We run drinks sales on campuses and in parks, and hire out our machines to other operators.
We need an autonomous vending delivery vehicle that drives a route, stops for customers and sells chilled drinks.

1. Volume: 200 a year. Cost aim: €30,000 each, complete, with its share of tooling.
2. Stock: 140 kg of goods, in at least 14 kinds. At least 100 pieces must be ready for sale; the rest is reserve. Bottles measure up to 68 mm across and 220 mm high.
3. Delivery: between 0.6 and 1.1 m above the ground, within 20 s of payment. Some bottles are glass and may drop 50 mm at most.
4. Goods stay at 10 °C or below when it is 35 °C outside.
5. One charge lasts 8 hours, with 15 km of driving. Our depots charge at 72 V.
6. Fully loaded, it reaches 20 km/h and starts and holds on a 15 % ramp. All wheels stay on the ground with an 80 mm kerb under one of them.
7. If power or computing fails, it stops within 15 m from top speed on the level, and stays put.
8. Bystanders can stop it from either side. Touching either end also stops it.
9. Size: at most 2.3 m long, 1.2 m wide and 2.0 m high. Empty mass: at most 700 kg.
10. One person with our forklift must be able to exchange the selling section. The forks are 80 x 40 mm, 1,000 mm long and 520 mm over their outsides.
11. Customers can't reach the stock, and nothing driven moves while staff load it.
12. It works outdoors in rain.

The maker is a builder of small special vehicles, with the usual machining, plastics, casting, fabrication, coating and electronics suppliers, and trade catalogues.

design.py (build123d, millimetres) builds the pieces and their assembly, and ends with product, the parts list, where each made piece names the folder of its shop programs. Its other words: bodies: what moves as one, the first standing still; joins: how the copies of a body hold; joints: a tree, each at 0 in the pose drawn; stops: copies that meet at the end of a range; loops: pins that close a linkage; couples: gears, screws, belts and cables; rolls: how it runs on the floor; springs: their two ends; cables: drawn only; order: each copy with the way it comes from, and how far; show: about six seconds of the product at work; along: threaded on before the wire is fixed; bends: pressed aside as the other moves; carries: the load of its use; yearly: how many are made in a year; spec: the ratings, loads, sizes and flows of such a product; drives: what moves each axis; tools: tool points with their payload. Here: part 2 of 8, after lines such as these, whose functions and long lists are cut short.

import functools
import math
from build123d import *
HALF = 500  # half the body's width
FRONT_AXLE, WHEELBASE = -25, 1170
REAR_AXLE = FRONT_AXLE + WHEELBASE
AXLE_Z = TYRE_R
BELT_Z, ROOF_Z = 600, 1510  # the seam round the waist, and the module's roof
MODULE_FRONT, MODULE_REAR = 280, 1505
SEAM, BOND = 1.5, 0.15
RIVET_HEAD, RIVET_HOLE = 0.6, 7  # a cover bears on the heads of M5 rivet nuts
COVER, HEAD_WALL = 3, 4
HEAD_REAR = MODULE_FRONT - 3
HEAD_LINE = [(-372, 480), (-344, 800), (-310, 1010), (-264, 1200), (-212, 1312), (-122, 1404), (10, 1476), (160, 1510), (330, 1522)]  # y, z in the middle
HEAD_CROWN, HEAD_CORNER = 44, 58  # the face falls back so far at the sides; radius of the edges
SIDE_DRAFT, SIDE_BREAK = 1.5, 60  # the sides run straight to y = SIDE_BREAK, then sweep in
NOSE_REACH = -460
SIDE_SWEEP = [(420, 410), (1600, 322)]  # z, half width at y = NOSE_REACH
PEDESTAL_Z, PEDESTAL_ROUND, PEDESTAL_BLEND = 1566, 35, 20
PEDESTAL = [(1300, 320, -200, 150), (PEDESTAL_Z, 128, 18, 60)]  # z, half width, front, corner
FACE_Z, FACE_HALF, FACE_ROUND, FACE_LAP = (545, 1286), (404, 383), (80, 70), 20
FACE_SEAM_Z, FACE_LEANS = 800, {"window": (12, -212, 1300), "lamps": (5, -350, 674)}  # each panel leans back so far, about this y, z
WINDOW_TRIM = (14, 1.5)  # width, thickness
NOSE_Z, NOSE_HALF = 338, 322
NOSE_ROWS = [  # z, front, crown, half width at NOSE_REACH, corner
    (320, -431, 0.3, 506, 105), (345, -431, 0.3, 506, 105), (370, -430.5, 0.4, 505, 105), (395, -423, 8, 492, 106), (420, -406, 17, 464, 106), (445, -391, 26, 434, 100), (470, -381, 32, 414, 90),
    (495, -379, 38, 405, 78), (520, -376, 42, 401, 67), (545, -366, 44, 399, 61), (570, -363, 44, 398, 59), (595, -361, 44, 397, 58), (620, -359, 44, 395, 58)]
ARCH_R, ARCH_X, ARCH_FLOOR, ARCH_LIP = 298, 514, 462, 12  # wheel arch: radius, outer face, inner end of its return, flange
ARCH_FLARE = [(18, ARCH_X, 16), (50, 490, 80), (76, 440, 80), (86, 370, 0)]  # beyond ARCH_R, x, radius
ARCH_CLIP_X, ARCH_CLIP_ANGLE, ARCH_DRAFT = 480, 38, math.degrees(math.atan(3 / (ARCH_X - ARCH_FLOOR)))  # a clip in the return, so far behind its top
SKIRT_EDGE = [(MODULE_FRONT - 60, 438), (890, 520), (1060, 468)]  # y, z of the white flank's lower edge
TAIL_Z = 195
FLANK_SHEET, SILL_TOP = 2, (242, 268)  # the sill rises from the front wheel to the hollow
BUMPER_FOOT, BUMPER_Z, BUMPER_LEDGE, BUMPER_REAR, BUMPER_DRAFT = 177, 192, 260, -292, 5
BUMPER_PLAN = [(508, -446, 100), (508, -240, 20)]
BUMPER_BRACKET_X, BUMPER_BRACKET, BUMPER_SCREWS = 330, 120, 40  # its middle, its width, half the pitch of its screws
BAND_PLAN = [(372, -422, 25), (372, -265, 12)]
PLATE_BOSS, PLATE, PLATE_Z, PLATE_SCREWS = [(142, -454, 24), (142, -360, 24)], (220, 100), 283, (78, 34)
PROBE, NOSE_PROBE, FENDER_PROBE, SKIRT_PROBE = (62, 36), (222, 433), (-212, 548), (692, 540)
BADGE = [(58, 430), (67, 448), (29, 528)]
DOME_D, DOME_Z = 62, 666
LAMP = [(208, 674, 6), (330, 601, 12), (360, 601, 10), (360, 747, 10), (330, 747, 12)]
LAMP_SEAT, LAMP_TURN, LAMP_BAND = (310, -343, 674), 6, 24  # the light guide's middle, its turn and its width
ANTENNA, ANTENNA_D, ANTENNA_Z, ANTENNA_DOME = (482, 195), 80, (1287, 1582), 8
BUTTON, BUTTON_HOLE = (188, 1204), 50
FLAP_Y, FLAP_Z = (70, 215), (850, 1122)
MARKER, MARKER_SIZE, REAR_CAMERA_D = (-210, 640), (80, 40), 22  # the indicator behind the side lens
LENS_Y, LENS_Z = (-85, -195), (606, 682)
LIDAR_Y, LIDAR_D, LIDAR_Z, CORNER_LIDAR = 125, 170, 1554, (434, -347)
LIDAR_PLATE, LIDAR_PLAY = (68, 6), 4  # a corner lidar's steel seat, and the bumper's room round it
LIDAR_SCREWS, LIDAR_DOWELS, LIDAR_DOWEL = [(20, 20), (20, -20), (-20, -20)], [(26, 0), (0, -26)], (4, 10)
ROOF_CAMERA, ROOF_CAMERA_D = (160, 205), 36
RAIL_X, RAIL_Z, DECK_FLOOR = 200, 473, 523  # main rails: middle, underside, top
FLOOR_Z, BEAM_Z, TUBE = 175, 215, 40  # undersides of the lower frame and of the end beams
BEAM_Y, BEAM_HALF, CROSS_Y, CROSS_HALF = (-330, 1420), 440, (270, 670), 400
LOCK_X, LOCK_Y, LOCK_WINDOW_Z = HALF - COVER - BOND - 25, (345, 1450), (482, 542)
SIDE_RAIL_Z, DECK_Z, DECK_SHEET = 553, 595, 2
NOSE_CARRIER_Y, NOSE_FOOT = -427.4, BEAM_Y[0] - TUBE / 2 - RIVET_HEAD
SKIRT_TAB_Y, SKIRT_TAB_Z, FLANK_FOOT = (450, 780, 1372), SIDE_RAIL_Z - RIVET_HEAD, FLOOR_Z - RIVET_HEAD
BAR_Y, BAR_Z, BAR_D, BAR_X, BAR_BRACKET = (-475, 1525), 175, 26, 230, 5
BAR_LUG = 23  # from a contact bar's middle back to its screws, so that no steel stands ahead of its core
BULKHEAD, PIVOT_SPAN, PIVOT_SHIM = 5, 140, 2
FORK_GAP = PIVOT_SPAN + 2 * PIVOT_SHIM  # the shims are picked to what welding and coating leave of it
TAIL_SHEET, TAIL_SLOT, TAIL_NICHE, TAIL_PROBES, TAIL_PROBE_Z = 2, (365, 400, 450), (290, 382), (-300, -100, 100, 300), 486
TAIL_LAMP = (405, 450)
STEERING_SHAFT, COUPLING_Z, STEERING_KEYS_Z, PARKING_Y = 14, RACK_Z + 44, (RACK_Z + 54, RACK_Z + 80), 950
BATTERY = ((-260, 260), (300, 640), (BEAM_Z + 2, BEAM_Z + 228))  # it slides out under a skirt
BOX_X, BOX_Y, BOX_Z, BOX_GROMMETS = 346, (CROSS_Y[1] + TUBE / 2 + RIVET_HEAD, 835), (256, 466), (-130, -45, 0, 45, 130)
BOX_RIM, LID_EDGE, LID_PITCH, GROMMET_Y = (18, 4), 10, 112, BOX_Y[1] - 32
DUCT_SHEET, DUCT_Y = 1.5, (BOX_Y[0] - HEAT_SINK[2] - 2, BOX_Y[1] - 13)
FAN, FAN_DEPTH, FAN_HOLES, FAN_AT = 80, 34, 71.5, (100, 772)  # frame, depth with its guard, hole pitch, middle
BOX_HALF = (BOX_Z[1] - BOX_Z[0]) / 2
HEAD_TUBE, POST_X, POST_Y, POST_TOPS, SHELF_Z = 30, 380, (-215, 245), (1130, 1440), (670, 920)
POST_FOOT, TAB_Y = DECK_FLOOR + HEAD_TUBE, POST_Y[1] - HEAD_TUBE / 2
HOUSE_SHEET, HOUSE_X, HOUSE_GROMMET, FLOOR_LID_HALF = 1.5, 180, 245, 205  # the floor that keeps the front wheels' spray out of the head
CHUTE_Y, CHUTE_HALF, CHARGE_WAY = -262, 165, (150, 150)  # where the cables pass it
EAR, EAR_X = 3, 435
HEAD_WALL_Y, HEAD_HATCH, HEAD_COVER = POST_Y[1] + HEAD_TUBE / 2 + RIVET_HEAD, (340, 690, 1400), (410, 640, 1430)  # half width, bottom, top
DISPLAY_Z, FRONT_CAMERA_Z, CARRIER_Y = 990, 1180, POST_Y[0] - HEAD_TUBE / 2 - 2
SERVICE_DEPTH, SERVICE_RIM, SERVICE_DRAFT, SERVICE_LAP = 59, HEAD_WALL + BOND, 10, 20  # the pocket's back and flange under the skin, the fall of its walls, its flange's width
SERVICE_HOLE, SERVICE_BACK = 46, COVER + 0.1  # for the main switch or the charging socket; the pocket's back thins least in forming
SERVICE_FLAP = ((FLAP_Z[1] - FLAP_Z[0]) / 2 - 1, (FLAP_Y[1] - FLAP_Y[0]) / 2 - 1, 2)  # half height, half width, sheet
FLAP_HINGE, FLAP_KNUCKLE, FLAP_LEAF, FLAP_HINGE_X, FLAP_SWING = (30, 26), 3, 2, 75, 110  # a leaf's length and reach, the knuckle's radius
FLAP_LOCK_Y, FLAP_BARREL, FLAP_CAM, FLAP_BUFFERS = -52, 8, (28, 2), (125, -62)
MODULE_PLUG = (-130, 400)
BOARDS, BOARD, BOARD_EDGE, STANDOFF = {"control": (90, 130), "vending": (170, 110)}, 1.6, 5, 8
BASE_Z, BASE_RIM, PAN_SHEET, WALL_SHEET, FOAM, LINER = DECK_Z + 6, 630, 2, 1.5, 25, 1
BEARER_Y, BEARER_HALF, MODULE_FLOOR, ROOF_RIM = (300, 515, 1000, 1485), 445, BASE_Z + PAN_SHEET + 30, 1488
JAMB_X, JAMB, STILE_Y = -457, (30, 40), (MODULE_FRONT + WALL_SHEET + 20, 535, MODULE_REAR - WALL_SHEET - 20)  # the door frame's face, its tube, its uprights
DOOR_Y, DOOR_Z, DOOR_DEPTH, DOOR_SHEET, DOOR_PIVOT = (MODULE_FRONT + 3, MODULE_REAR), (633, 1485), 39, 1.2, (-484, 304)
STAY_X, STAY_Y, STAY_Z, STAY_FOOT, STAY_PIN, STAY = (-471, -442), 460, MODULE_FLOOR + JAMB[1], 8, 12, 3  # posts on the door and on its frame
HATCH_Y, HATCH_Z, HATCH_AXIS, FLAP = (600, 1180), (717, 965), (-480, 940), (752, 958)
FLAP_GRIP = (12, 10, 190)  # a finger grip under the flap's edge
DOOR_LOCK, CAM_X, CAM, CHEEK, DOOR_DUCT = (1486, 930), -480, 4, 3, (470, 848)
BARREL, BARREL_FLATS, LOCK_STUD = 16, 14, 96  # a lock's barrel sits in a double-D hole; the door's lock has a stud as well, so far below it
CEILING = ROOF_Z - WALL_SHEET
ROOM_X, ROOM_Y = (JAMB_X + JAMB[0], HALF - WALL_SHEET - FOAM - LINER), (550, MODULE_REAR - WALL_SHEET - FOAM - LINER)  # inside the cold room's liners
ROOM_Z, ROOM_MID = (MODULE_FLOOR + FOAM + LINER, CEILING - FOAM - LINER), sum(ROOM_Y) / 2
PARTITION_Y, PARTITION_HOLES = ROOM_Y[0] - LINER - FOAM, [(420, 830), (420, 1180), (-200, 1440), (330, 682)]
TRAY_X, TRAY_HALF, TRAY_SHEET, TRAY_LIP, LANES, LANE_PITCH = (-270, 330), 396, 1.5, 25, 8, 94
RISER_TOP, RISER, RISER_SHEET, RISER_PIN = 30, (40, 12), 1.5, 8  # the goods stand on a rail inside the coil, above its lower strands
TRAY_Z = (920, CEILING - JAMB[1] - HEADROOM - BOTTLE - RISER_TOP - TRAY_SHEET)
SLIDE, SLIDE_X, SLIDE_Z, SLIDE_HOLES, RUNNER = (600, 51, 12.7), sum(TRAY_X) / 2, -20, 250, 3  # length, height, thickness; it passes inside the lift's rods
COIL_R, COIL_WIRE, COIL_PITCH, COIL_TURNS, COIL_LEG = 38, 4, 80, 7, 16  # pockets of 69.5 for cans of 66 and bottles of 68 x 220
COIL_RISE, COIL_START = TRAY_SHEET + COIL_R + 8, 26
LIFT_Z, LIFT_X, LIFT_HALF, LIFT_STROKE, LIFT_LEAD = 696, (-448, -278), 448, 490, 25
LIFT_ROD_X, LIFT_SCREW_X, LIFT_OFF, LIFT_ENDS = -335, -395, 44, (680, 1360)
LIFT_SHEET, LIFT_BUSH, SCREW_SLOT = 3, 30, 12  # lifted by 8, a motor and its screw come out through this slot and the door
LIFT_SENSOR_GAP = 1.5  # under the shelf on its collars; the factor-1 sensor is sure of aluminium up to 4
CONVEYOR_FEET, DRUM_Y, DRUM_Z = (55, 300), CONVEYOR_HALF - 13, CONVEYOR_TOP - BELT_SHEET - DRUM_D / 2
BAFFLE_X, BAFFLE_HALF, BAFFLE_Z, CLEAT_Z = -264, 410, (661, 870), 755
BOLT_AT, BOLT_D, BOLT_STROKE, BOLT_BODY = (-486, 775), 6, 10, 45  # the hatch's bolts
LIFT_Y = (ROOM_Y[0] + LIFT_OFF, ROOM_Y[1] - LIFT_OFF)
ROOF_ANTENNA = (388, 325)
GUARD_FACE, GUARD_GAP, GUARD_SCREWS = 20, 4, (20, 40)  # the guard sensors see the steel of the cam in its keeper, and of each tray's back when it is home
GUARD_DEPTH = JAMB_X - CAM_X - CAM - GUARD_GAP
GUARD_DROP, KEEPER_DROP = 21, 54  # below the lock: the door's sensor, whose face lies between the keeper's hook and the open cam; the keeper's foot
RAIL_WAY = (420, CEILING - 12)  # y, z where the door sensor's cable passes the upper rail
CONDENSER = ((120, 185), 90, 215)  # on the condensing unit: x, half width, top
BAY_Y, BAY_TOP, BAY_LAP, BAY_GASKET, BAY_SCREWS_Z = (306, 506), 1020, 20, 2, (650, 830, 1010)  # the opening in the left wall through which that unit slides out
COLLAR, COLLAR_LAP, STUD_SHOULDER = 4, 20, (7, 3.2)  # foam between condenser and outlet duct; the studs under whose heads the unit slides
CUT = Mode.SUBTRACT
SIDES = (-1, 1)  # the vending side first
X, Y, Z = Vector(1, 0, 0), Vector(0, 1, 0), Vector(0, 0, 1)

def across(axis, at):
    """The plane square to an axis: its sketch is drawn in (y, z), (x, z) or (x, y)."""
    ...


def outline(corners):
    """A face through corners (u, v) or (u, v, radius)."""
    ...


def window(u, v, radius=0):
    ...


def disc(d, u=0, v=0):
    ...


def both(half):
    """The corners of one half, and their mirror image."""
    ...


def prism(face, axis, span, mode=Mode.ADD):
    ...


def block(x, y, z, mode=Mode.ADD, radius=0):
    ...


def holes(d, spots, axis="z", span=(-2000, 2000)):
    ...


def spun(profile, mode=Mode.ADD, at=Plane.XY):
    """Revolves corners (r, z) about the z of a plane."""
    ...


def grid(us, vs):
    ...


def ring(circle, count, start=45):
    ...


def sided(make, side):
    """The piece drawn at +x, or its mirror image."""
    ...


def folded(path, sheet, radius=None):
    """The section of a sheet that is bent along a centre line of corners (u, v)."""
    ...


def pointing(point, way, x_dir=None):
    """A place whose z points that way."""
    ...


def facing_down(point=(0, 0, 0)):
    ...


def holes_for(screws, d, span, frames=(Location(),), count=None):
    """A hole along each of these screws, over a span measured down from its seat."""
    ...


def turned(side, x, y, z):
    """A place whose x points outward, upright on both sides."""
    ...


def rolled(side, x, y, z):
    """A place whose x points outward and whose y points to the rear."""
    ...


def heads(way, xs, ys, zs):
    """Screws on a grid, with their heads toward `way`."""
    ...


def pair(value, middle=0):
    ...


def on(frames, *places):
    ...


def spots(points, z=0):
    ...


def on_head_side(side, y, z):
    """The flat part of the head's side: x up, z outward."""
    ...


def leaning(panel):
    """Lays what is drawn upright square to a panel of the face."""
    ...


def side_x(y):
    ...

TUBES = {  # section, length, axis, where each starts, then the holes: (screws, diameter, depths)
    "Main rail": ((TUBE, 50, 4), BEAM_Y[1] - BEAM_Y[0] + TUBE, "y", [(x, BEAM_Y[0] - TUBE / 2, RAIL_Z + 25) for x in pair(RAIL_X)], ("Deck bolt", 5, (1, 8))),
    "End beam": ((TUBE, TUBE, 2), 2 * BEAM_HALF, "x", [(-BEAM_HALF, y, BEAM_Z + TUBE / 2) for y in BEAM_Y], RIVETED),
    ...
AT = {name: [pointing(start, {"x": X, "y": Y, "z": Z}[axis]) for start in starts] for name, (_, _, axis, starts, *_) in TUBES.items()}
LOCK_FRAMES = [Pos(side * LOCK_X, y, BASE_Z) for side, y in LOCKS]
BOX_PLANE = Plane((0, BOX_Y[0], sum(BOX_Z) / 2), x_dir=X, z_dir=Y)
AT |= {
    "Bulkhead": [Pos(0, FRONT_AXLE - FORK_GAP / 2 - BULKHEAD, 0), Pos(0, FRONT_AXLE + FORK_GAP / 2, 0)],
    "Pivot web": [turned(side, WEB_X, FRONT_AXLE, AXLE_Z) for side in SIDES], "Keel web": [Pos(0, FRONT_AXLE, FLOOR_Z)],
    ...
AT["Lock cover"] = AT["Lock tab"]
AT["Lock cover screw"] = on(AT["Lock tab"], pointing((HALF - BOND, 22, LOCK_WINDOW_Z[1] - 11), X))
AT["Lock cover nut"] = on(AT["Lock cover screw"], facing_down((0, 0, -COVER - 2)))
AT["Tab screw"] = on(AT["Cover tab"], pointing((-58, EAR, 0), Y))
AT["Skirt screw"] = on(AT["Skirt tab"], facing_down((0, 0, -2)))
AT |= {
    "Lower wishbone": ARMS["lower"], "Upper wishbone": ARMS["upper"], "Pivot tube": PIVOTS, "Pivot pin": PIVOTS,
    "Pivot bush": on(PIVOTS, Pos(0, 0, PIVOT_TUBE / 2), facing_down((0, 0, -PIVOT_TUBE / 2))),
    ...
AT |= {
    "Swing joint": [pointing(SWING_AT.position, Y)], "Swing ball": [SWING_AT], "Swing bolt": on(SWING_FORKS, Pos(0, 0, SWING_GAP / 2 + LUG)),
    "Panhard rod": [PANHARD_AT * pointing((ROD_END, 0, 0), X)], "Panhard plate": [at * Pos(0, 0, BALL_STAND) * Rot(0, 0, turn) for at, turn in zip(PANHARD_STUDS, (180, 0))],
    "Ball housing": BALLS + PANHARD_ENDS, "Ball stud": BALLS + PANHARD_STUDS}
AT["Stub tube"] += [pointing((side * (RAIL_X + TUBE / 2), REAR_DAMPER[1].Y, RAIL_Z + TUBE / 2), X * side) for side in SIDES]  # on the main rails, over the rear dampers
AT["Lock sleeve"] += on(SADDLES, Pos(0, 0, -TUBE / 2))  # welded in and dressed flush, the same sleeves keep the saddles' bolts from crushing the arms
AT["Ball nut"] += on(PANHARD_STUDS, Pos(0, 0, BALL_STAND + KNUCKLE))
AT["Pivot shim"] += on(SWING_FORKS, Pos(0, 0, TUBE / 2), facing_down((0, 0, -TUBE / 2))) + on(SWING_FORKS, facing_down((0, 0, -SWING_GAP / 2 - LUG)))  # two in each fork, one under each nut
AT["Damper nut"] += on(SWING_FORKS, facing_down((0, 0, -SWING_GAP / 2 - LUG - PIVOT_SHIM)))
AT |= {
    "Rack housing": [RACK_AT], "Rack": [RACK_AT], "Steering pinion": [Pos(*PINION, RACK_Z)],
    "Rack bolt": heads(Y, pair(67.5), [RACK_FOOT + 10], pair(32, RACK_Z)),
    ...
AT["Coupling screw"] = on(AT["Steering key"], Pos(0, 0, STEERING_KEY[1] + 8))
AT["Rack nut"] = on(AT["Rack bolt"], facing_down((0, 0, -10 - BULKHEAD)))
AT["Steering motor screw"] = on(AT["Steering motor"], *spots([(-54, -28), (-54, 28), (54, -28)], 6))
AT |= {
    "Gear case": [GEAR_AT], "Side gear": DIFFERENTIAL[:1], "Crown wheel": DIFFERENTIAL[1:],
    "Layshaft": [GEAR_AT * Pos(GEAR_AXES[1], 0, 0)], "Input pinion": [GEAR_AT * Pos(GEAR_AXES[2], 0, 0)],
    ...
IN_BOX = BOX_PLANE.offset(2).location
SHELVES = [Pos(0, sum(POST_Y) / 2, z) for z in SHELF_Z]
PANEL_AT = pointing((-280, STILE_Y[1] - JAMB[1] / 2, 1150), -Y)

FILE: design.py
UNITS = {
    "Traction controller": ((180, 120, 70), 0, 8, "Power unit screw", IN_BOX * Pos(-70, 0)),
    "Contactor": ((50, 56, 70), 0, 3, "Box unit screw", IN_BOX * Pos(-284, -56)),
    "Main fuse": ((50, 40, 45), 0, 2, "Box unit screw", IN_BOX * Pos(-284, 0)),
    "Branch fuses": ((50, 32, 55), 0, 4, "Box unit screw", IN_BOX * Pos(-284, 38) * Rot(0, 0, 180)),  # next to the main fuse
    "Minus bar": ((50, 40, 30), 0, 4, "Box unit screw", IN_BOX * Pos(-284, 76)),
    "Charge relay": ((56, 36, 70), 0, 4, "Box unit screw", IN_BOX * Pos(-224, 0) * Rot(0, 0, 90)),
    "Control converter": ((100, 70, 60), 0, 4, "Power unit screw", IN_BOX * Pos(104, -45)),
    "Service converter": ((100, 70, 45), 0, 3, "Power unit screw", IN_BOX * Pos(104, 45)),
    "Backup battery": ((181, 167, 77), 0, 2, "Head unit screw", SHELVES[0] * Pos(-203, 60, 2)),
    "Backup relay": ((80, 56, 50), 0, 3, "Head unit screw", SHELVES[0] * Pos(-190, -90, 2)),
    "Stop relay": ((150, 56, 70), 0, 12, "Head unit screw", SHELVES[0] * Pos(0, 60, 2)),
    "Sensor hub": ((170, 100, 45), 0, 11, "Head unit screw", SHELVES[0] * Pos(195, 60, 2)),
    "Driving computer": ((290, 220, 90), 14, 8, "Head unit screw", SHELVES[1] * Pos(-150, 10, 2)),
    "Router": ((150, 100, 40), 0, 3, "Head unit screw", SHELVES[1] * Pos(200, 90, 2)),
    "Satellite receiver": ((130, 90, 45), 0, 2, "Head unit screw", SHELVES[1] * Pos(200, -80, 2)),
    "Text display": ((520, 150, 45), 0, 0, "Display screw", pointing((0, CARRIER_Y, DISPLAY_Z), -Y)),
    "Front camera": ((80, 36, 22), 0, 0, "Display screw", pointing((0, CARRIER_Y, FRONT_CAMERA_Z), -Y)),
    "Horn": ((90, 70, 35), 0, 1, "Horn screw", facing_down((0, -150, POST_FOOT + HOUSE_SHEET))),
    "Brake unit": ((190, 80, 20), 0, 0, "Brake unit screw", pointing((0, FRONT_AXLE - FORK_GAP / 2 - BULKHEAD, 385), -Y)),
    "Parking actuator": ((200, 80, 55), 0, 0, "Brake unit screw", facing_down((0, PARKING_Y, RAIL_Z - 5))),
    "Module fuses": ((80, 40, 30), 0, 4, "Panel unit screw", PANEL_AT * Pos(10, -90, 2)),
    "Payment unit": ((120, 80, 35), 0, 3, "Panel unit screw", PANEL_AT * Pos(10, 175, 2)),
    "Lift driver": ((140, 76, 40), 6, 5, "Panel unit screw", PANEL_AT * Pos(10, -165, 2)),
    "Guard relay": ((90, 36, 45), 0, 6, "Panel unit screw", PANEL_AT * Pos(-110, -60, 2) * Rot(0, 0, 90)),
    "Condensing unit": ((380, 184, 6), 0, 0, "Cooling screw", Pos(270, 406, MODULE_FLOOR + 2)),
    "Evaporator": ((560, 220, 110), 0, 0, "Evaporator screw", pointing((ROOM_X[1] - 14, ROOM_MID, 815), -X)),
    "Lift sensor": ((16, 16, LIFT_Z - LIFT_SHEET - LIFT_SENSOR_GAP - LIFT_ENDS[0]), 0, 0, "Lift sensor screw", Pos(LIFT_ROD_X + 30, LIFT_Y[0], LIFT_ENDS[0]) * Rot(0, 0, 90))}
COIL_PLUG = (0, 9)  # on the charge relay, beside the row of its four poles


def unit_feet(name):
    width, depth, _ = UNITS[name][0]
    return grid(pair(width / 2 + 9), pair(depth / 2 - 12) if depth > 60 else [0])


def plug_spot(name, k):
    (width, depth, _), _, plugs, *_ = UNITS[name]
    return ((k - (plugs - 1) / 2) * width / plugs, 10 - depth / 2)


def board_holes(name):
    """Three along each long side."""
    return grid(*((*pair(size / 2 - BOARD_EDGE), *[0] * (size == max(BOARDS[name]))) for size in BOARDS[name]))


for unit, (*_, screws, place) in UNITS.items():
    AT[unit] = [place]
    AT[screws] = AT.get(screws, []) + on([place], *spots(unit_feet(unit), 3))
BOARD_SEATS = {"control": BOX_PLANE.location * Pos(234, 0), "vending": PANEL_AT * Pos(10, 5)}
AT |= {
    "Control board": [BOARD_SEATS["control"] * Pos(0, 0, STANDOFF)], "Vending board": [BOARD_SEATS["vending"] * Pos(0, 0, STANDOFF)],
    "Standoff": [seat * spot for name, seat in BOARD_SEATS.items() for spot in spots(board_holes(name))],
    "Battery screw": heads(Z, pair(BATTERY[0][1] + 14), (340, 470, 600), [BATTERY[2][0] + 3]),
    "Box screw": on([IN_BOX], *spots(grid(pair(RAIL_X), pair(75)))),
    "Lid screw": on([BOX_PLANE.location], *spots(grid(range(LID_EDGE - BOX_X, BOX_X, LID_PITCH), pair(BOX_HALF - LID_EDGE)) + grid(pair(BOX_X - LID_EDGE), [0]), BOX_Y[1] - BOX_Y[0] + 3.5)),
    "Heat sink": [BOX_PLANE.location],
    "Sink fan": [facing_down((x, FAN_AT[1], BEAM_Z)) for x in pair(FAN_AT[0])],
    "Wheel house": [rolled(side, 0, 0, POST_FOOT + HOUSE_SHEET / 2) for side in SIDES], "Floor lid": [Pos(0, 0, POST_FOOT + HOUSE_SHEET)],
    "Floor lid screw": heads(Z, pair(FLOOR_LID_HALF - 12), (-310, -80, 170), [POST_FOOT + HOUSE_SHEET + 2]), "Chute grommet": [Pos(0, CHUTE_Y, POST_FOOT + HOUSE_SHEET + 2)],
    "Grommet": [*spots(grid(BOX_GROMMETS, [GROMMET_Y]), BOX_Z[1]), *spots(grid(pair(HOUSE_GROMMET), [CHUTE_Y]), POST_FOOT + HOUSE_SHEET), Pos(*CHARGE_WAY, POST_FOOT + HOUSE_SHEET + 2)],
    "Head shelf": SHELVES, "Shelf screw": on(SHELVES, *spots(grid(pair(POST_X), pair(160)), 2)),
    "Module socket": [Pos(*MODULE_PLUG, DECK_FLOOR + DECK_SHEET)], "Module plug": [Pos(*MODULE_PLUG, BASE_Z + PAN_SHEET)]}
AT["Battery nut"] = on(AT["Battery screw"], facing_down((0, 0, -5)))
AT["Fan screw"] = on(AT["Sink fan"], *spots(grid(pair(FAN_HOLES / 2), pair(FAN_HOLES / 2)), FAN_DEPTH))
AT["Fan nut"] = on(AT["Fan screw"], facing_down((0, 0, -FAN_DEPTH - DUCT_SHEET)))
AT["Board screw"] = on(AT["Standoff"], Pos(0, 0, STANDOFF + BOARD))
AT["Socket screw"], AT["Plug screw"] = (on(AT[name], *spots(grid(pair(half), [0]), 3)) for name, half in (("Module socket", 44), ("Module plug", 38)))
AT["Socket insert"] = AT["Socket gasket"] = AT["Module socket"]

# covers, lamps and sensors
SERVICE = [on_head_side(side, sum(FLAP_Y) / 2, sum(FLAP_Z) / 2) for side in SIDES]
POCKETS = [SERVICE[0] * Rot(0, 0, 180), SERVICE[1]]  # y points to the front, where the flap is hinged
FLAP_HINGES = on(POCKETS, *spots(grid(pair(FLAP_HINGE_X), [SERVICE_FLAP[1] + (FLAP_LEAF + FLAP_KNUCKLE) * math.tan(math.radians(SERVICE_DRAFT)) - FLAP_KNUCKLE / math.cos(math.radians(SERVICE_DRAFT))]),
                                 FLAP_LEAF + FLAP_KNUCKLE - SERVICE_RIM))
FLAP_LOCKS = on(POCKETS, Pos(0, FLAP_LOCK_Y, -BOND))
LAMP_PLANES = [Pos(side * LAMP_SEAT[0], *LAMP_SEAT[1:]) * Rot(0, 0, side * LAMP_TURN) * Rot(90, 0, 90 - 90 * side) for side in SIDES]
PLATE_AT = Pos(0, PLATE_BOSS[0][1] + (PLATE_Z - BUMPER_FOOT) * math.tan(math.radians(BUMPER_DRAFT)), PLATE_Z) * Rot(90 - BUMPER_DRAFT, 0, 0)
NICHE_Y = BEAM_Y[1] + TUBE / 2 + RIVET_HEAD
AT |= {
    "Wall screw": heads(Y, pair(POST_X), [HEAD_WALL_Y + 2], (590, POST_TOPS[1] + HEAD_TUBE / 2)),
    "Cover screw": heads(Y, pair(POST_X), [HEAD_WALL_Y + 3.5], range(700, 1400, 220)),
    "Flank screw": heads(-Z, pair(385), CROSS_Y, [FLANK_FOOT - FLANK_SHEET]), "Nose screw": heads(-Y, pair(RAIL_X), [NOSE_FOOT - 2], [NOSE_Z - 16]),
    "Niche screw": heads(Y, pair(RAIL_X), [NICHE_Y + 2], (290, 425)),
    "Rear radar": [pointing((0, NICHE_Y + 2, sum(TAIL_SLOT[1:]) / 2), Y)], "Radar screw": heads(-Y, pair(40), [NICHE_Y], [sum(TAIL_SLOT[1:]) / 2]),
    "Tail lamp": [rolled(side, TAIL_LAMP[0], MODULE_REAR, TAIL_LAMP[1]) for side in SIDES],
    "Rear camera": [pointing((0, MODULE_REAR, TAIL_PROBE_Z), Y)],
    "Flat probe": [pointing((side * HALF, *SKIRT_PROBE), (side, 0, 0)) for side in SIDES] + heads(Y, TAIL_PROBES, [MODULE_REAR], [TAIL_PROBE_Z]),
    "Front bar": [Pos(0, BAR_Y[0], BAR_Z)], "Rear bar": [turned(-1, 0, BAR_Y[1], BAR_Z)],
    "Bar screw": [at for y in (BAR_Y[0] + BAR_LUG, BAR_Y[1] - BAR_LUG) for x in pair(BAR_X) for at in heads(-Z, pair(13, x), [y], [BAR_Z - BAR_D / 2 - BAR_BRACKET])],
    "Corner lidar": on(AT["Lidar plate"], Pos(0, 0, LIDAR_PLATE[1])), "Lidar dowel": on(AT["Lidar plate"], *spots(LIDAR_DOWELS)),
    "Corner lidar screw": on(AT["Lidar plate"], *(facing_down((*spot, 0)) for spot in LIDAR_SCREWS)),
    "Bumper bracket": [Pos(x, BEAM_Y[0], BEAM_Z - RIVET_HEAD) for x in pair(BUMPER_BRACKET_X)],
    "Number plate": [PLATE_AT], "Plate screw": on([PLATE_AT], *spots(grid(pair(PLATE_SCREWS[0]), PLATE_SCREWS[1:]), 1)),
    "Arch clip": [Pos(side * ARCH_X, FRONT_AXLE, AXLE_Z) * Rot(-ARCH_CLIP_ANGLE, 0, 0) * Pos(0, 0, ARCH_R - 0.1) * Rot(0, -side * ARCH_DRAFT, 0) * facing_down((side * (ARCH_CLIP_X - ARCH_X), 0, 0)) for side in SIDES],
    "Right head lamp": [leaning("lamps")], "Left head lamp": [leaning("lamps")],
    "Light guide": on([leaning("lamps")], *LAMP_PLANES), "Camera dome": [leaning("lamps") * pointing((0, -361, DOME_Z), -Y)],
    "Roof lidar": [Pos(0, LIDAR_Y, LIDAR_Z)], "Lidar seal": [Pos(0, LIDAR_Y, PEDESTAL_Z)], "Satellite antenna": [Pos(0, LIDAR_Y, LIDAR_Z + 156)],
    "Lidar screw": [facing_down((x, LIDAR_Y + y, LIDAR_Z - 4)) for x, y in ring(110, 4)],
    "Roof camera": [turned(side, *ROOF_CAMERA, 1500) for side in SIDES],
    "Antenna": [turned(side, *ANTENNA, ANTENNA_Z[0]) for side in SIDES],
    "Antenna screw": on(AT["Antenna bracket"], *heads(-X, [-3], [ANTENNA[1] - TAB_Y], pair(25))),
    "Stop button": [on_head_side(side, *BUTTON) for side in SIDES],
    "Service tray": POCKETS, "Service flap": POCKETS, "Flap buffer": on(POCKETS, *spots(grid(pair(FLAP_BUFFERS[0]), FLAP_BUFFERS[1:]), -SERVICE_RIM)),
    "Flap leaf": FLAP_HINGES, "Pocket leaf": on(FLAP_HINGES, Rot(-SERVICE_DRAFT, 0, 0)),
    "Flap lock": FLAP_LOCKS, "Flap lock plug": FLAP_LOCKS, "Flap lock nut": on(FLAP_LOCKS, facing_down((0, 0, -SERVICE_FLAP[2]))),
    "Flap cam": on(FLAP_LOCKS, Pos(0, 0, -FLAP_BARREL - 1)), "Flap cam screw": on(FLAP_LOCKS, facing_down((0, 0, -FLAP_BARREL - 1 - FLAP_CAM[1]))),
    "Service switch": [SERVICE[0] * Pos(0, 0, -SERVICE_DEPTH)], "Charging socket": [SERVICE[1] * Pos(0, 0, -SERVICE_DEPTH)],
    "Service screw": on(SERVICE, *spots([(-40, 0), (40, 0)], 3 - SERVICE_DEPTH))}
AT["Service washer"] = on(AT["Service screw"], facing_down((0, 0, -3 - SERVICE_BACK)))
AT["Service nut"] = on(AT["Service washer"], Pos(0, 0, 0.8))
AT["Leaf screw"] = on(AT["Pocket leaf"], *heads(Y, pair(9), [FLAP_KNUCKLE + COVER], [6 - FLAP_HINGE[1]]))
AT["Stop button cap"], AT["Button nut"] = AT["Stop button"], on(AT["Stop button"], facing_down((0, 0, -HEAD_WALL)))
AT["Bumper screw"] = on(AT["Bumper bracket"], *heads(-Z, pair(BUMPER_SCREWS), [0], [-2]))
STACKS = {"Seat screw": BASE_Z - SIDE_RAIL_Z - TUBE, "Cover screw": 3.5 + RIVET_HEAD,  # from a screw's seat to the tube
          **dict.fromkeys(("Flank screw", "Skirt screw", "Nose screw", "Niche screw", "Box screw", "Wall screw", "Bumper screw"), 2 + RIVET_HEAD)}
AT["Rivet nut"] = [at * Pos(0, 0, -stack) for screws, stack in STACKS.items() for at in AT[screws]]
AT["Tab nut"] = on(AT["Tab screw"], facing_down((0, 0, -EAR - 2)))
AT["Plate nut"] = on(AT["Plate screw"], facing_down((0, 0, -1 - COVER)))
AT["Tail lamp screw"] = on(AT["Tail lamp"], *heads(-Y, [55], [-TAIL_SHEET], pair(60)))

# module
TRAYS = [Pos(0, ROOM_MID, z) for z in TRAY_Z]
LANE_Y = [(k - (LANES - 1) / 2) * LANE_PITCH for k in range(LANES)]
LANE_AT = on(TRAYS, *(pointing((TRAY_X[1], y, COIL_RISE), -X) for y in LANE_Y))
SLIDES = [pointing((SLIDE_X, ROOM_MID + side * (TRAY_HALF + SLIDE[2]), z + SLIDE_Z), Y * -side) for z in TRAY_Z for side in SIDES]
HINGES = [Pos(*DOOR_PIVOT, DOOR_Z[0] + DOOR_SHEET), facing_down((*DOOR_PIVOT, DOOR_Z[1] - DOOR_SHEET))]
STAY_POSTS = [Pos(x, STAY_Y, STAY_Z) for x in STAY_X]
LIFT_MOTORS = [facing_down((LIFT_SCREW_X, y, LIFT_ENDS[1] + 3)) for y in LIFT_Y]
COLLAR_Z = (LIFT_Z - LIFT_SHEET - 12, LIFT_Z + LIFT_STROKE + LIFT_BUSH)
CONVEYOR_AT = Pos(sum(LIFT_X) / 2, ROOM_MID, LIFT_Z)
HATCH_BOLTS = [pointing((BOLT_AT[0], y + side * CHEEK, BOLT_AT[1]), Y * side) for y, side in zip(HATCH_Y, SIDES)]
HATCH_ENDS = [pointing((HATCH_AXIS[0], y, HATCH_AXIS[1]), way) for y, way in zip(HATCH_Y, (Y, -Y))]
LOCK_AT = pointing((-HALF, *DOOR_LOCK), -X, -Z)
TRAY_GUARDS = on(TRAYS, pointing((TRAY_X[1] + GUARD_GAP + GUARD_DEPTH, 17 - TRAY_HALF, 25), -X, -Y))
GUARDS = [pointing((JAMB_X, DOOR_LOCK[0], DOOR_LOCK[1] - GUARD_DROP), -X, Z), *TRAY_GUARDS]
COOLING_AT = AT["Condensing unit"][0].position
OUTLET_X = (COOLING_AT.X + CONDENSER[0][1] - COLLAR_LAP, HALF + BAY_GASKET)
AT |= {
    "Floor screw": heads(Z, (-380, 0, 420), BEARER_Y[:2], [MODULE_FLOOR + 2]),
    "Lock doubler": on(LOCK_FRAMES, Pos(0, 0, PAN_SHEET)),
    "Guide strip": [turned(side, 0, (MODULE_FRONT + MODULE_REAR) / 2, 0) for side in SIDES],
    "Lower socket": [Pos(*DOOR_PIVOT, BASE_Z + PAN_SHEET)], "Upper socket": [facing_down((*DOOR_PIVOT, CEILING))],
    "Door bush": [Pos(*DOOR_PIVOT, DOOR_Z[0] - 1), facing_down((*DOOR_PIVOT, DOOR_Z[1] + 2))],
    "Hinge collar": HINGES, "Hinge pin": on(HINGES, Pos(0, 0, -13)), "Hinge screw": on(HINGES, pointing((11, 0, 10), X)),
    "Deck foam": [Pos(0, 0, z) for z in (MODULE_FLOOR, CEILING - FOAM)], "Deck liner": [Pos(0, 0, z) for z in (ROOM_Z[0] - LINER, ROOM_Z[1])],
    "Partition foam": [Pos(0, PARTITION_Y, 0)], "End foam": [Pos(0, ROOM_Y[1] + LINER, 0)],
    "Runner": [turned(side, side * SLIDE_X, y, z + SLIDE_Z) for z in TRAY_Z for side, y in zip((1, -1), ROOM_Y)],
    "Evaporator rail": on(AT["Evaporator"], *spots([(x, 0) for x in pair(UNITS["Evaporator"][0][0] / 2 + 9)])),
    "Partition sleeve": [pointing((x, ROOM_Y[0], z), Y) for x, z in PARTITION_HOLES],
    "Cabinet rail": SLIDES, "Tray rail": SLIDES, "Runner screw": on(SLIDES, *(facing_down((x, 0, -RUNNER)) for x in pair(SLIDE_HOLES))),
    "Tray": TRAYS, "Tray screw": on(SLIDES, *spots(grid(pair(SLIDE_HOLES), [0]), SLIDE[2] + TRAY_SHEET)),
    "Divider": on(TRAYS, *(Pos(0, (k - LANES / 2) * LANE_PITCH, TRAY_SHEET) for k in range(LANES + 1))),
    "Lane motor": LANE_AT, "Coil driver": LANE_AT, "Coil": on(LANE_AT, Pos(0, 0, COIL_START)),

    "Coil screw": on(LANE_AT, pointing((COIL_R - COIL_WIRE / 2 - 10, -10, COIL_START), -X)),
    "Lane screw": on(LANE_AT, facing_down((-31, 0, -2.5)), facing_down((31, 0, -2.5))),
    "Riser": on(TRAYS, *spots(grid([0], LANE_Y))), "Riser screw": on(TRAYS, *heads(-X, [TRAY_X[0] - RISER_SHEET], LANE_Y, [-TRAY_LIP / 2])),
    "Lift foot": [Pos(0, y, LIFT_ENDS[0] - 1.5) * Rot(180 * k, 0, 0) for k, y in enumerate(ROOM_Y)],
    "Lift head": [Pos(0, y, LIFT_ENDS[1] + 1.5) * Rot(180 * k, 0, 0) for k, y in enumerate(ROOM_Y)],
    "Lift shelf": [Pos(0, ROOM_MID, LIFT_Z)], "Lift hood": [Pos(0, ROOM_MID, LIFT_Z)],
    "Conveyor frame": [CONVEYOR_AT], "Conveyor belt": [CONVEYOR_AT], "Conveyor drum": [CONVEYOR_AT * pointing((0, -DRUM_Y, DRUM_Z), X)],
    "Conveyor screw": on([CONVEYOR_AT], *heads(-Z, *map(pair, CONVEYOR_FEET), [-LIFT_SHEET])),
    "Baffle cleat": [Pos(BAFFLE_X + 2, y, CLEAT_Z) * Rot(180 * k, 0, 0) for k, y in enumerate(ROOM_Y)],
    "Baffle screw": heads(-X, [BAFFLE_X], pair(BAFFLE_HALF - 12, ROOM_MID), pair(60, CLEAT_Z)),
    "Floor foam": [Pos(0, y + 15, BASE_Z + PAN_SHEET) for y in BEARER_Y[1:3]],
    "Lift rod": [Pos(LIFT_ROD_X, y, LIFT_ENDS[0]) for y in LIFT_Y],
    "Rod screw": heads(-Z, [LIFT_ROD_X], LIFT_Y, [LIFT_ENDS[0] - 3]) + heads(Z, [LIFT_ROD_X], LIFT_Y, [LIFT_ENDS[1] + 3]),
    "Rod collar": [Pos(LIFT_ROD_X, y, z) * Rot(0, 0, 90 * way) for z in COLLAR_Z for y, way in zip(LIFT_Y, (1, -1))],
    "Collar screw": [pointing((LIFT_ROD_X, y + 14 * way, z + 6), Y * way) for z in COLLAR_Z for y, way in zip(LIFT_Y, (1, -1))],
    "Linear bush": [Pos(LIFT_ROD_X, y, LIFT_Z) for y in LIFT_Y], "Bush screw": [at for y in LIFT_Y for at in heads(Z, [LIFT_ROD_X], pair(16, y), [LIFT_Z + 5])],
    "Lift motor": LIFT_MOTORS, "Lead screw": LIFT_MOTORS,
    "Lead nut": [Pos(LIFT_SCREW_X, y, LIFT_Z) for y in LIFT_Y], "Nut screw": [at for y in LIFT_Y for at in heads(Z, [LIFT_SCREW_X], pair(13, y), [LIFT_Z + 5])],
    "Lift motor screw": on(LIFT_MOTORS, *(facing_down((x, y, -5)) for x, y in grid(pair(23.57), pair(23.57)))),  # NEMA 23
    "Screw bush": [Pos(LIFT_SCREW_X, y, LIFT_ENDS[0]) for y in LIFT_Y],
    "Light strip": [turned(side, side * -370, y, 735) for side, y in zip((1, -1), ROOM_Y)],
    "Control panel": [PANEL_AT], "Panel screw": heads(-Y, [JAMB_X + JAMB[0] / 2], [STILE_Y[1] - JAMB[1] / 2 - 2], (940, 1150, 1360)),
    "Hatch cheek": [Pos(0, HATCH_Y[0] - CHEEK, 0), Pos(0, HATCH_Y[1], 0)],
    "Flap hub": on(HATCH_ENDS, Pos(0, 0, 4.5)), "Hub screw": [end * pointing((x, 0, 12), X) for end, x in zip(HATCH_ENDS, (8.5, 9))],
    "Flap pin": [HATCH_ENDS[1] * Pos(0, 0, -6)], "Hatch motor": [HATCH_ENDS[0] * Pos(0, 0, -CHEEK)], "Hatch output": [HATCH_ENDS[0] * Pos(0, 0, -CHEEK)],
    "Hatch motor screw": on(HATCH_ENDS[:1], *(facing_down((x, y, -22 - CHEEK)) for x, y in grid(pair(10), (-20, 12)))),
    "Bolt solenoid": HATCH_BOLTS, "Hatch bolt": HATCH_BOLTS, "Solenoid screw": on(HATCH_BOLTS, *spots(grid([0], pair(19)), 3)),
    "Flap grip": [pointing((4 - HALF + FLAP_GRIP[0] / 2, (sum(HATCH_Y) - FLAP_GRIP[2]) / 2, FLAP[0] - FLAP_GRIP[1] / 2), Y)],
    "Lock body": [LOCK_AT], "Lock handle": [LOCK_AT], "Door lock nut": [LOCK_AT * facing_down((0, 0, -DOOR_SHEET))],
    "Lock stud nut": [LOCK_AT * facing_down((LOCK_STUD, 0, -DOOR_SHEET))],
    "Lock cam": [LOCK_AT * facing_down((0, 0, -HALF - CAM_X))], "Cam screw": [LOCK_AT * facing_down((0, 0, -HALF - CAM_X - CAM))],
    "Stay post": STAY_POSTS, "Door stay": on(STAY_POSTS[:1], Pos(0, 0, STAY_FOOT + 0.1)),
    "Stay washer": on(STAY_POSTS, Pos(0, 0, STAY_FOOT + STAY + 0.4)), "Stay screw": on(STAY_POSTS, Pos(0, 0, STAY_FOOT + STAY + 2)),
    "Guard sensor": GUARDS, "Guard screw": on(GUARDS, *spots(grid(GUARD_SCREWS, [0]), 3)), "Sensor cleat": TRAY_GUARDS, "Rail sleeve": [pointing((ROOM_X[0], *RAIL_WAY), -X)],
    "Bay screw": heads(X, [HALF + BAY_GASKET + WALL_SHEET], (BAY_Y[0] - BAY_LAP / 2, BAY_Y[1] + BAY_LAP / 2), BAY_SCREWS_Z),
    "Outlet duct": [Pos(sum(OUTLET_X) / 2, COOLING_AT.Y, COOLING_AT.Z) * Rot(0, 0, turn) for turn in (0, 180)],
    "Condenser collar": AT["Condensing unit"], "Cooling nut": on(AT["Cooling screw"], facing_down((0, 0, -5))),
    "Cooling stud": on(AT["Cooling screw"][:2], Pos(0, 0, -3)), "Cooling screw": AT["Cooling screw"][2:],
    "Roof antenna": [Pos(*ROOF_ANTENNA, ROOF_Z)]}
AT["Shelf nut"] = on(AT["Bush screw"] + AT["Nut screw"], facing_down((0, 0, -5 - LIFT_SHEET)))
AT["Cleat nut"] = on(AT["Baffle screw"], facing_down((0, 0, -4)))
AT["Bay nut"] = on(AT["Bay screw"], facing_down((0, 0, -BAY_GASKET - 2 * WALL_SHEET)))
AT["Lift motor nut"] = on(AT["Lift motor screw"], facing_down((0, 0, -8)))

# pieces that are drawn where they stand
AT |= dict.fromkeys(("Parking bracket", "Battery tray", "Steering bracket", "Display carrier", "Lidar bracket", "Deck", "Battery", "Electrics box", "Box rim", "Box lid", "Lid gasket",
    "Head wall", "Head cover", "Head shell", "Nose", "Face window", "Lamp panel", "Right fender", "Right skirt", "Right flank", "Right sill", "Right side lens", "Left fender",
    "Left skirt", "Left flank", "Left sill", "Flank cover", "Window trim", "Left side lens", "Nose carrier", "Bumper", "Badge", "Tail panel", "Tail niche", "Right marker", "Right nose probe",
    "Right corner probe", "Left marker", "Left nose probe", "Left corner probe", "Base pan", "Bay floor", "Cabinet wall", "Roof", "Lock keeper", "Back foam", "Cabinet liner",
    "Door skin", "Hatch sill", "Stay bracket", "Door foam", "Door liner", "Door seal", "Glazing", "Screen", "Hatch flap", "Flap foam", "Hatch brush",
    "Right antenna seal", "Left antenna seal", "Baffle", "Hinge plate", "Door doubler", "Sink duct", "Bay panel", "Bay gasket"), [Location()])


# ---------------------------------------------------------------- the skin: each body is the outer face, or that face set in by `inset`
def side_edges(half, inset, z):
    """One side in plan, from behind the head to beyond the nose."""
    rear, knee = (Vector(side_x(y) - inset, y, z) for y in (HEAD_REAR + 60, SIDE_BREAK))
    return [Edge.make_line(rear, knee), Edge.make_tangent_arc(knee, knee - rear, Vector(half - inset, NOSE_REACH, z))]


def head_section(x, inset):
    line = Edge.make_spline([(x, y, z) for y, z in HEAD_LINE])
    points = []
    for k in range(25):
        way = line.tangent_at(k / 24)
        fall = HEAD_CROWN * (x / HALF) ** 2 * (0.25 + 0.75 * way.Z ** 2)  # the roof is flatter than the face
        points.append(line.position_at(k / 24) + Vector(0, way.Z, -way.Y) * (fall + inset))
    curve = Edge.make_spline(points, parameters=list(range(25)))
    corner = Vector(x, points[-1].Y, points[0].Z)
    return Face(Wire([curve, Edge.make_line(points[-1], corner), Edge.make_line(corner, points[0])]))


def head_plan(z, half, inset):
    left = side_edges(half, inset, z)
    right = [e.mirror(Plane.YZ) for e in left]
    return Face(Wire([*left, Edge.make_line(left[1] @ 1, right[1] @ 1), *right, Edge.make_line(right[0] @ 0, left[0] @ 0)]))


@functools.cache
def head_body(inset):
    with BuildPart(mode=Mode.PRIVATE) as head:
        loft([head_section(x, inset) for x in (-HALF - 20, 0, HALF + 20)])
        loft([head_plan(z, half, inset) for z, half in SIDE_SWEEP], ruled=True, mode=Mode.INTERSECT)
        block((-HALF - 20, HALF + 20), (-500, HEAD_REAR + 35), (FACE_Z[0] - 30, 1700), Mode.INTERSECT)
        crown = head.faces().sort_by_distance((0, *HEAD_LINE[4]))[0]
        fillet([e for e in crown.edges() if abs((e @ 0.5).X) > 300], HEAD_CORNER - inset)
    return head.part


@functools.cache
def pedestal_body(inset):
    (z0, half0, front0, r0), (z1, half1, front1, r1) = PEDESTAL
    side, nose, sunk = (half0 - half1) / (z1 - z0), (front1 - front0) / (z1 - z0), []
    seat = Pos(0, LIDAR_Y, PEDESTAL_Z) * Rot(SIDE_DRAFT, 0, 0)
    for z, half, front, corner in PEDESTAL:  # both sections drop by the inset, and draw in by what is left of it
        dx, dy = (inset * (math.hypot(1, slope) - slope) for slope in (side, nose))
        spread = (HEAD_REAR + 25 - front - dy) * math.tan(math.radians(2 * SIDE_DRAFT))
        sunk.append(seat * across("z", z - PEDESTAL_Z - inset) * outline(both([(half - dx, front + dy - LIDAR_Y, corner - (dx + dy) / 2), (half - dx + spread, HEAD_REAR + 25 - LIDAR_Y)])))
    with BuildPart(mode=Mode.PRIVATE) as hump:
        loft(sunk, ruled=True)
        fillet([e for e in hump.edges() if (e @ 0.5).Z > z1 - 15 and (e @ 0.5).Y < HEAD_REAR], PEDESTAL_ROUND - inset)
    return hump.part


@functools.cache
def hood_body(inset):
    with BuildPart(mode=Mode.PRIVATE) as hood:
        add([head_body(inset), pedestal_body(inset)])
        crease = new_edges(head_body(inset), pedestal_body(inset), combined=hood.part)
        fillet([e for e in hood.edges() if (e @ 0.5).Y < HEAD_REAR and any(c.distance_to(e @ 0.5) < 0.01 for c in crease)], PEDESTAL_BLEND + inset)
    return hood.part


def face_outline(grow=0):
    (low, top), (wide, narrow), (r_low, r_top) = FACE_Z, FACE_HALF, FACE_ROUND
    return outline(both([(wide + grow, low - grow, r_low + grow), (wide + grow, FACE_SEAM_Z + 150), (narrow + grow, top + grow, r_top + grow)]))


def nose_points(z, front, crown, half, corner):
    """Half a section as (point, inward normal): the ends and middles of its arcs, from the rear to the front."""
    flank, sweep = side_edges(half, 0, z)
    bow = Edge.make_three_point_arc((HALF + 30, front + crown * 1.12, z), (0, front, z), (-HALF - 30, front + crown * 1.12, z))
    meet = Vector(sweep.intersect(bow).vertices()[0])
    sweep = Edge.make_tangent_arc(sweep @ 0, sweep % 0, meet)
    edges = [flank, sweep, Edge.make_three_point_arc(meet, (0, front, z), (-meet.X, meet.Y, z))]
    face = Face(Wire([*edges, Edge.make_line(edges[-1] @ 1, flank @ 0)]))
    face = face.fillet_2d(corner, [face.vertices().sort_by_distance(meet)[0]])
    bow, blend, sweep = sorted(face.edges().filter_by(GeomType.CIRCLE), key=lambda e: (e @ 0.5).Y if e.length < 600 else -999)
    spots = [(flank @ 0, flank)]
    for arc in (sweep, blend):
        spots += [(max(arc @ 0, arc @ 1, key=lambda p: p.Y), arc), (arc @ 0.5, arc)]
    spots += [(max(bow @ 0, bow @ 1, key=lambda p: p.X), bow), (Vector(0, front, z), bow)]
    normals = [(flank % 0).cross(Z), *((arc.arc_center - point).normalized() for point, arc in spots[1:])]
    return [(point, n if n.dot(point) < 0 else -n) for (point, _), n in zip(spots, normals)]


@functools.cache
def nose_body(inset):
    rows, wires = [nose_points(*row) for row in NOSE_ROWS], []
    for k, row in enumerate(rows):
        below, above = rows[max(k - 1, 0)], rows[min(k + 1, len(rows) - 1)]
        slopes = [(b - a).dot(n) / (b - a).Z for (_, n), (a, _), (b, _) in zip(row, below, above)]
        p = [point + n * inset * math.hypot(1, slope) for (point, n), slope in zip(row, slopes)]
        p += [Vector(-q.X, q.Y, q.Z) for q in p[-2::-1]]
        arcs = [Edge.make_three_point_arc(*p[i:i + 3]) for i in range(1, 11, 2)]
        wires.append(Wire([Edge.make_line(p[0], p[1]), *arcs, Edge.make_line(p[11], p[12]), Edge.make_line(p[12], p[0])]))
    return Solid.make_loft(wires)


def with_arch(body, axle, inset):
    """The body with the flare and the return of a wheel arch on its +x side."""
    profile = outline([(0, 340), (0, ARCH_FLOOR), (ARCH_R - 3, ARCH_FLOOR, 3), (ARCH_R, ARCH_X, 9), *((ARCH_R + dr, x, r) for dr, x, r in ARCH_FLARE), (ARCH_R + ARCH_FLARE[-1][0], 340)])
    if inset:
        profile = Face(profile.fuse(profile.mirror(Plane.YZ)).faces()[0].outer_wire().offset_2d(-inset, Kind.INTERSECTION)) & window((0, 500), (0, 600))
    with BuildPart(mode=Mode.PRIVATE) as flared:
        add(body)
        holes(2 * (ARCH_R + 10) + inset, [(axle, AXLE_Z)], "x", (380, 600))
        hub = Plane((0, axle, AXLE_Z), x_dir=-Z, z_dir=X)
        revolve(hub.location * (Plane.XZ * profile.faces()[0]), Axis(hub.origin, X))
    return flared.part


@functools.cache
def fender_body(inset):
    with BuildPart(mode=Mode.PRIVATE) as corner:
        add(nose_body(inset))
        block((NOSE_HALF - 30, 600), (-500, HEAD_REAR + 30), (NOSE_Z - 12, BELT_Z + 14), Mode.INTERSECT)
    return with_arch(corner.part, FRONT_AXLE, inset)


@functools.cache
def skirt_body(inset):
    with BuildPart(mode=Mode.PRIVATE) as side:
        block((435, HALF - inset), (MODULE_FRONT - 20, MODULE_REAR + 50), (TAIL_Z - 30, BELT_Z + 30))
    return with_arch(side.part, REAR_AXLE, inset)


@functools.cache
def bumper_body(inset):
    """A ledge under the corner lidars, and a narrower band above it, and a boss for the number plate."""
    with BuildPart(mode=Mode.PRIVATE) as bumper:
        for plan, z, taper in ((BUMPER_PLAN, (BUMPER_FOOT, BUMPER_LEDGE - inset), BUMPER_DRAFT), (BAND_PLAN, (BUMPER_LEDGE - 20, NOSE_Z + 25), 4), (PLATE_BOSS, (BUMPER_FOOT, NOSE_Z + 20), BUMPER_DRAFT)):
            face = outline(both(plan))
            face = Face(face.outer_wire().offset_2d(-inset)) if inset else face
            extrude(across("z", z[0]) * face, amount=z[1] - z[0], dir=Z, taper=taper)
            if plan is BUMPER_PLAN:
                fillet(bumper.edges().group_by(Axis.Z)[-1], 12 - inset)
    return bumper.part


# ---------------------------------------------------------------- covers
def oblong(u, v, size=PROBE, grow=0):
    return window((u - size[0] / 2 - grow, u + size[0] / 2 + grow), (v - size[1] / 2 - grow, v + size[1] / 2 + grow), size[1] / 2 - 3 + grow)


def head_cuts():
    """What the router takes out, by the side that it comes from: (outline, depth range along that axis)."""
    (x, y), wide = ANTENNA, ANTENNA_D + 4
    slot = window((y - wide / 2, y + wide / 2), (ANTENNA_Z[0] - 2, 1600), wide / 2 - 0.5)
    return {"front": [(face_outline(-FACE_LAP), (-420, -150))],
            "side": [(slot, (x - 8, 520)), (disc(BUTTON_HOLE, *BUTTON), (480, 520)), (window(FLAP_Y, FLAP_Z, 10), (480, 520)), (oblong(*MARKER, MARKER_SIZE, 0.2), (430, 490))],
            "top": [*((disc(wide, s * x, y), (1455, 1540)) for s in SIDES), (disc(LIDAR_D + 4, 0, LIDAR_Y), (PEDESTAL_Z - 25, PEDESTAL_Z + 10)),
                    *((disc(ROOF_CAMERA_D + 0.4, s * ROOF_CAMERA[0], ROOF_CAMERA[1]), (1495, 1575)) for s in SIDES)]}


def make_head_shell():
    with BuildPart() as shell:
        add(hood_body(0))
        add(hood_body(HEAD_WALL), mode=CUT)
        block((-600, 600), (-500, HEAD_REAR), (BELT_Z + SEAM / 2, 1700), Mode.INTERSECT)
        for face, span in head_cuts()["front"]:
            prism(face, "y", span, CUT)
        for face, span in head_cuts()["side"]:
            for side in SIDES:
                prism(face, "x", [side * x for x in span], CUT)
        for face, span in head_cuts()["top"]:
            prism(face, "z", span, CUT)
    return shell.part


def lamp_outline(side, grow=0):
    face = outline([(side * x, z, r) for x, z, r in LAMP])
    return Face(face.outer_wire().offset_2d(grow)) if grow else face


def lamp_holes():
    return [*(lamp_outline(s, 0.2) for s in SIDES), disc(DOME_D + 0.4, 0, DOME_Z)]


def square_to(panel, face):
    return extrude(leaning(panel) * (across("y", -450) * face), amount=300, dir=Plane(leaning(panel)).y_dir, mode=Mode.PRIVATE)


def make_face_panel(name):
    square = functools.partial(square_to, name)
    with BuildPart() as panel:
        add(head_body(-BOND - COVER))
        add(square(face_outline()), mode=Mode.INTERSECT)
        block(pair(HALF), (-450, -150), (FACE_SEAM_Z + SEAM / 2, 1400) if name == "window" else (400, FACE_SEAM_Z - SEAM / 2), Mode.INTERSECT)
        add(head_body(-BOND), mode=CUT)
        if name == "lamps":
            add([square(face) for face in lamp_holes()], mode=CUT)
    return panel.part


def make_window_trim():
    """Frames the window at its sides and top."""
    (wide, thick), seat = WINDOW_TRIM, 2 * BOND + COVER
    with BuildPart() as trim:
        add(head_body(-seat - thick))
        add(square_to("window", (face_outline() - face_outline(-wide)).face()), mode=Mode.INTERSECT)
        block(pair(HALF), (-450, -150), (FACE_SEAM_Z + SEAM / 2, 1400), Mode.INTERSECT)
        add(head_body(-seat), mode=CUT)
    return trim.part


def make_nose():
    with BuildPart() as nose:
        add(nose_body(0))
        block((-NOSE_HALF + SEAM / 2, NOSE_HALF - SEAM / 2), (-500, -200), (NOSE_Z, BELT_Z - SEAM / 2), Mode.INTERSECT)
        add(nose_body(COVER), mode=CUT)
        for face in nose_cuts():
            prism(face, "y", (-500, -300), CUT)
    return nose.part


def badge_outline(grow=0):
    return outline(both([(x + grow, z + grow * (z - 480) / 50, 6) for x, z in BADGE]))


def nose_cuts():
    return [badge_outline(0.3), *(oblong(s * NOSE_PROBE[0], NOSE_PROBE[1], grow=0.2) for s in SIDES)]


def below_flank(axle, edge):
    """What the wheel and the black flank take out of a side cover."""
    with BuildSketch(mode=Mode.PRIVATE) as open_side:
        add(disc(2 * (ARCH_R - ARCH_LIP - 3), axle, AXLE_Z))
        add(outline(edge))
    return open_side.sketch.face()


def fender_cuts():
    (y, z), *_ = SKIRT_EDGE
    return [below_flank(FRONT_AXLE, [(FRONT_AXLE, 200), (HEAD_REAR + 60, 200), (HEAD_REAR + 60, z + 14), (y, z), (FRONT_AXLE, z)]), oblong(*FENDER_PROBE, grow=0.2)]


@functools.cache
def make_fender(side):
    if side < 0:
        return sided(make_fender(1), side)
    with BuildPart() as fender:
        add(fender_body(0))
        block((NOSE_HALF + SEAM / 2, 600), (-500, MODULE_FRONT - SEAM), (NOSE_Z, BELT_Z - SEAM / 2), Mode.INTERSECT)
        add(fender_body(COVER), mode=CUT)
        for face in fender_cuts():
            prism(face, "x", (440, 600), CUT)
        holes_for("Arch clip", 6, (-1, COVER + 2))
    return fender.part


def make_arch_clip():
    with BuildPart() as clip:
        spun([(0, -10), (2, -10), (3.07, -7), (3.07, 0), (7, 0), (7, 1), (4, 2.5, 6), (0, 2.5)])  # its fins are drawn as a plain shank
    return clip.part


def skirt_cuts():
    return [below_flank(REAR_AXLE, [(SKIRT_EDGE[0][0], 100), (REAR_AXLE, 100), (REAR_AXLE, 400), *SKIRT_EDGE[::-1]]), oblong(*SKIRT_PROBE, grow=0.2),
            *(lock_window(y, SEAM / 2) for y in LOCK_Y)]


def lock_window(y, grow=0):
    low, high = LOCK_WINDOW_Z
    return window((y - 32 - grow, y + 32 + grow), (low - grow, high + grow), 8 + grow)


@functools.cache
def make_skirt(side):
    if side < 0:
        return sided(make_skirt(1), side)
    with BuildPart() as skirt:
        add(skirt_body(0))
        block((ARCH_FLOOR - COVER - 1, 600), (MODULE_FRONT, MODULE_REAR), (TAIL_Z, BELT_Z - 3), Mode.INTERSECT)
        add(skirt_body(COVER), mode=CUT)
        for face in skirt_cuts():
            prism(face, "x", (440, 600), CUT)
    return skirt.part


def bumper_cuts():
    """Open to the rear."""
    (x, y), half = CORNER_LIDAR, LIDAR_PLATE[0] / 2 + LIDAR_PLAY
    return [window(pair(half, side * x), (y - half, BUMPER_REAR + 16), 12) for side in SIDES]


def make_bumper():
    with BuildPart() as bumper:
        add(bumper_body(0))
        block((-600, 600), (-500, BUMPER_REAR), (BUMPER_Z, NOSE_Z - SEAM), Mode.INTERSECT)
        add(bumper_body(COVER), mode=CUT)
        for face in bumper_cuts():
            prism(face, "z", pair(2 * COVER, BUMPER_LEDGE), CUT)
        holes_for("Plate screw", 4.5, (0, 8))
    return bumper.part


def make_bumper_bracket():
    """Bonded inside the bumper and screwed under the end beam; its slots let the plastic grow."""
    lean, level = math.tan(math.radians(BUMPER_DRAFT)), BEAM_Z - RIVET_HEAD
    behind_wall = lambda z: (BUMPER_PLAN[0][1] + COVER + BOND + 1 + (level + z - BUMPER_FOOT) * lean - BEAM_Y[0], z)
    with BuildPart() as bracket:
        prism(folded([(14, -1), behind_wall(-1), behind_wall(33)], 2), "x", pair(BUMPER_BRACKET / 2))
        for x in pair(BUMPER_SCREWS):
            block(pair(4.5, x), pair(2.75), (-2, 0), CUT, 2.7)
    return bracket.part


def lens_outline():
    (low, top), (tip, shoulder) = LENS_Z, LENS_Y
    run = (tip - shoulder) / (top - low)
    return outline([(-400, low - 10), (tip + 10 * run, low - 10), (shoulder - 10 * run, top + 10), (-400, top + 10)])


@functools.cache
def make_side_lens(side):
    if side < 0:
        return sided(make_side_lens(1), side)
    with BuildPart() as lens:
        add(head_body(-BOND - COVER))
        block((FACE_HALF[0] + SEAM, 600), (-400, LENS_Y[0] - 6), LENS_Z, Mode.INTERSECT)
        add(head_body(-BOND), mode=CUT)
        prism(lens_outline(), "x", (380, 600), Mode.INTERSECT)
    return lens.part


# ---------------------------------------------------------------- frame pieces
@functools.cache
def make_tube(name):
    (w, h, wall), length, _, _, *drilled = TUBES[name]
    with BuildPart() as tube:
        with BuildSketch():
            RectangleRounded(w, h, wall + 1)
            RectangleRounded(w - 2 * wall, h - 2 * wall, 1, mode=CUT)
        extrude(amount=length)
        for screws, d, span in drilled:
            holes_for(screws, d, span, AT[name])
    return tube.part
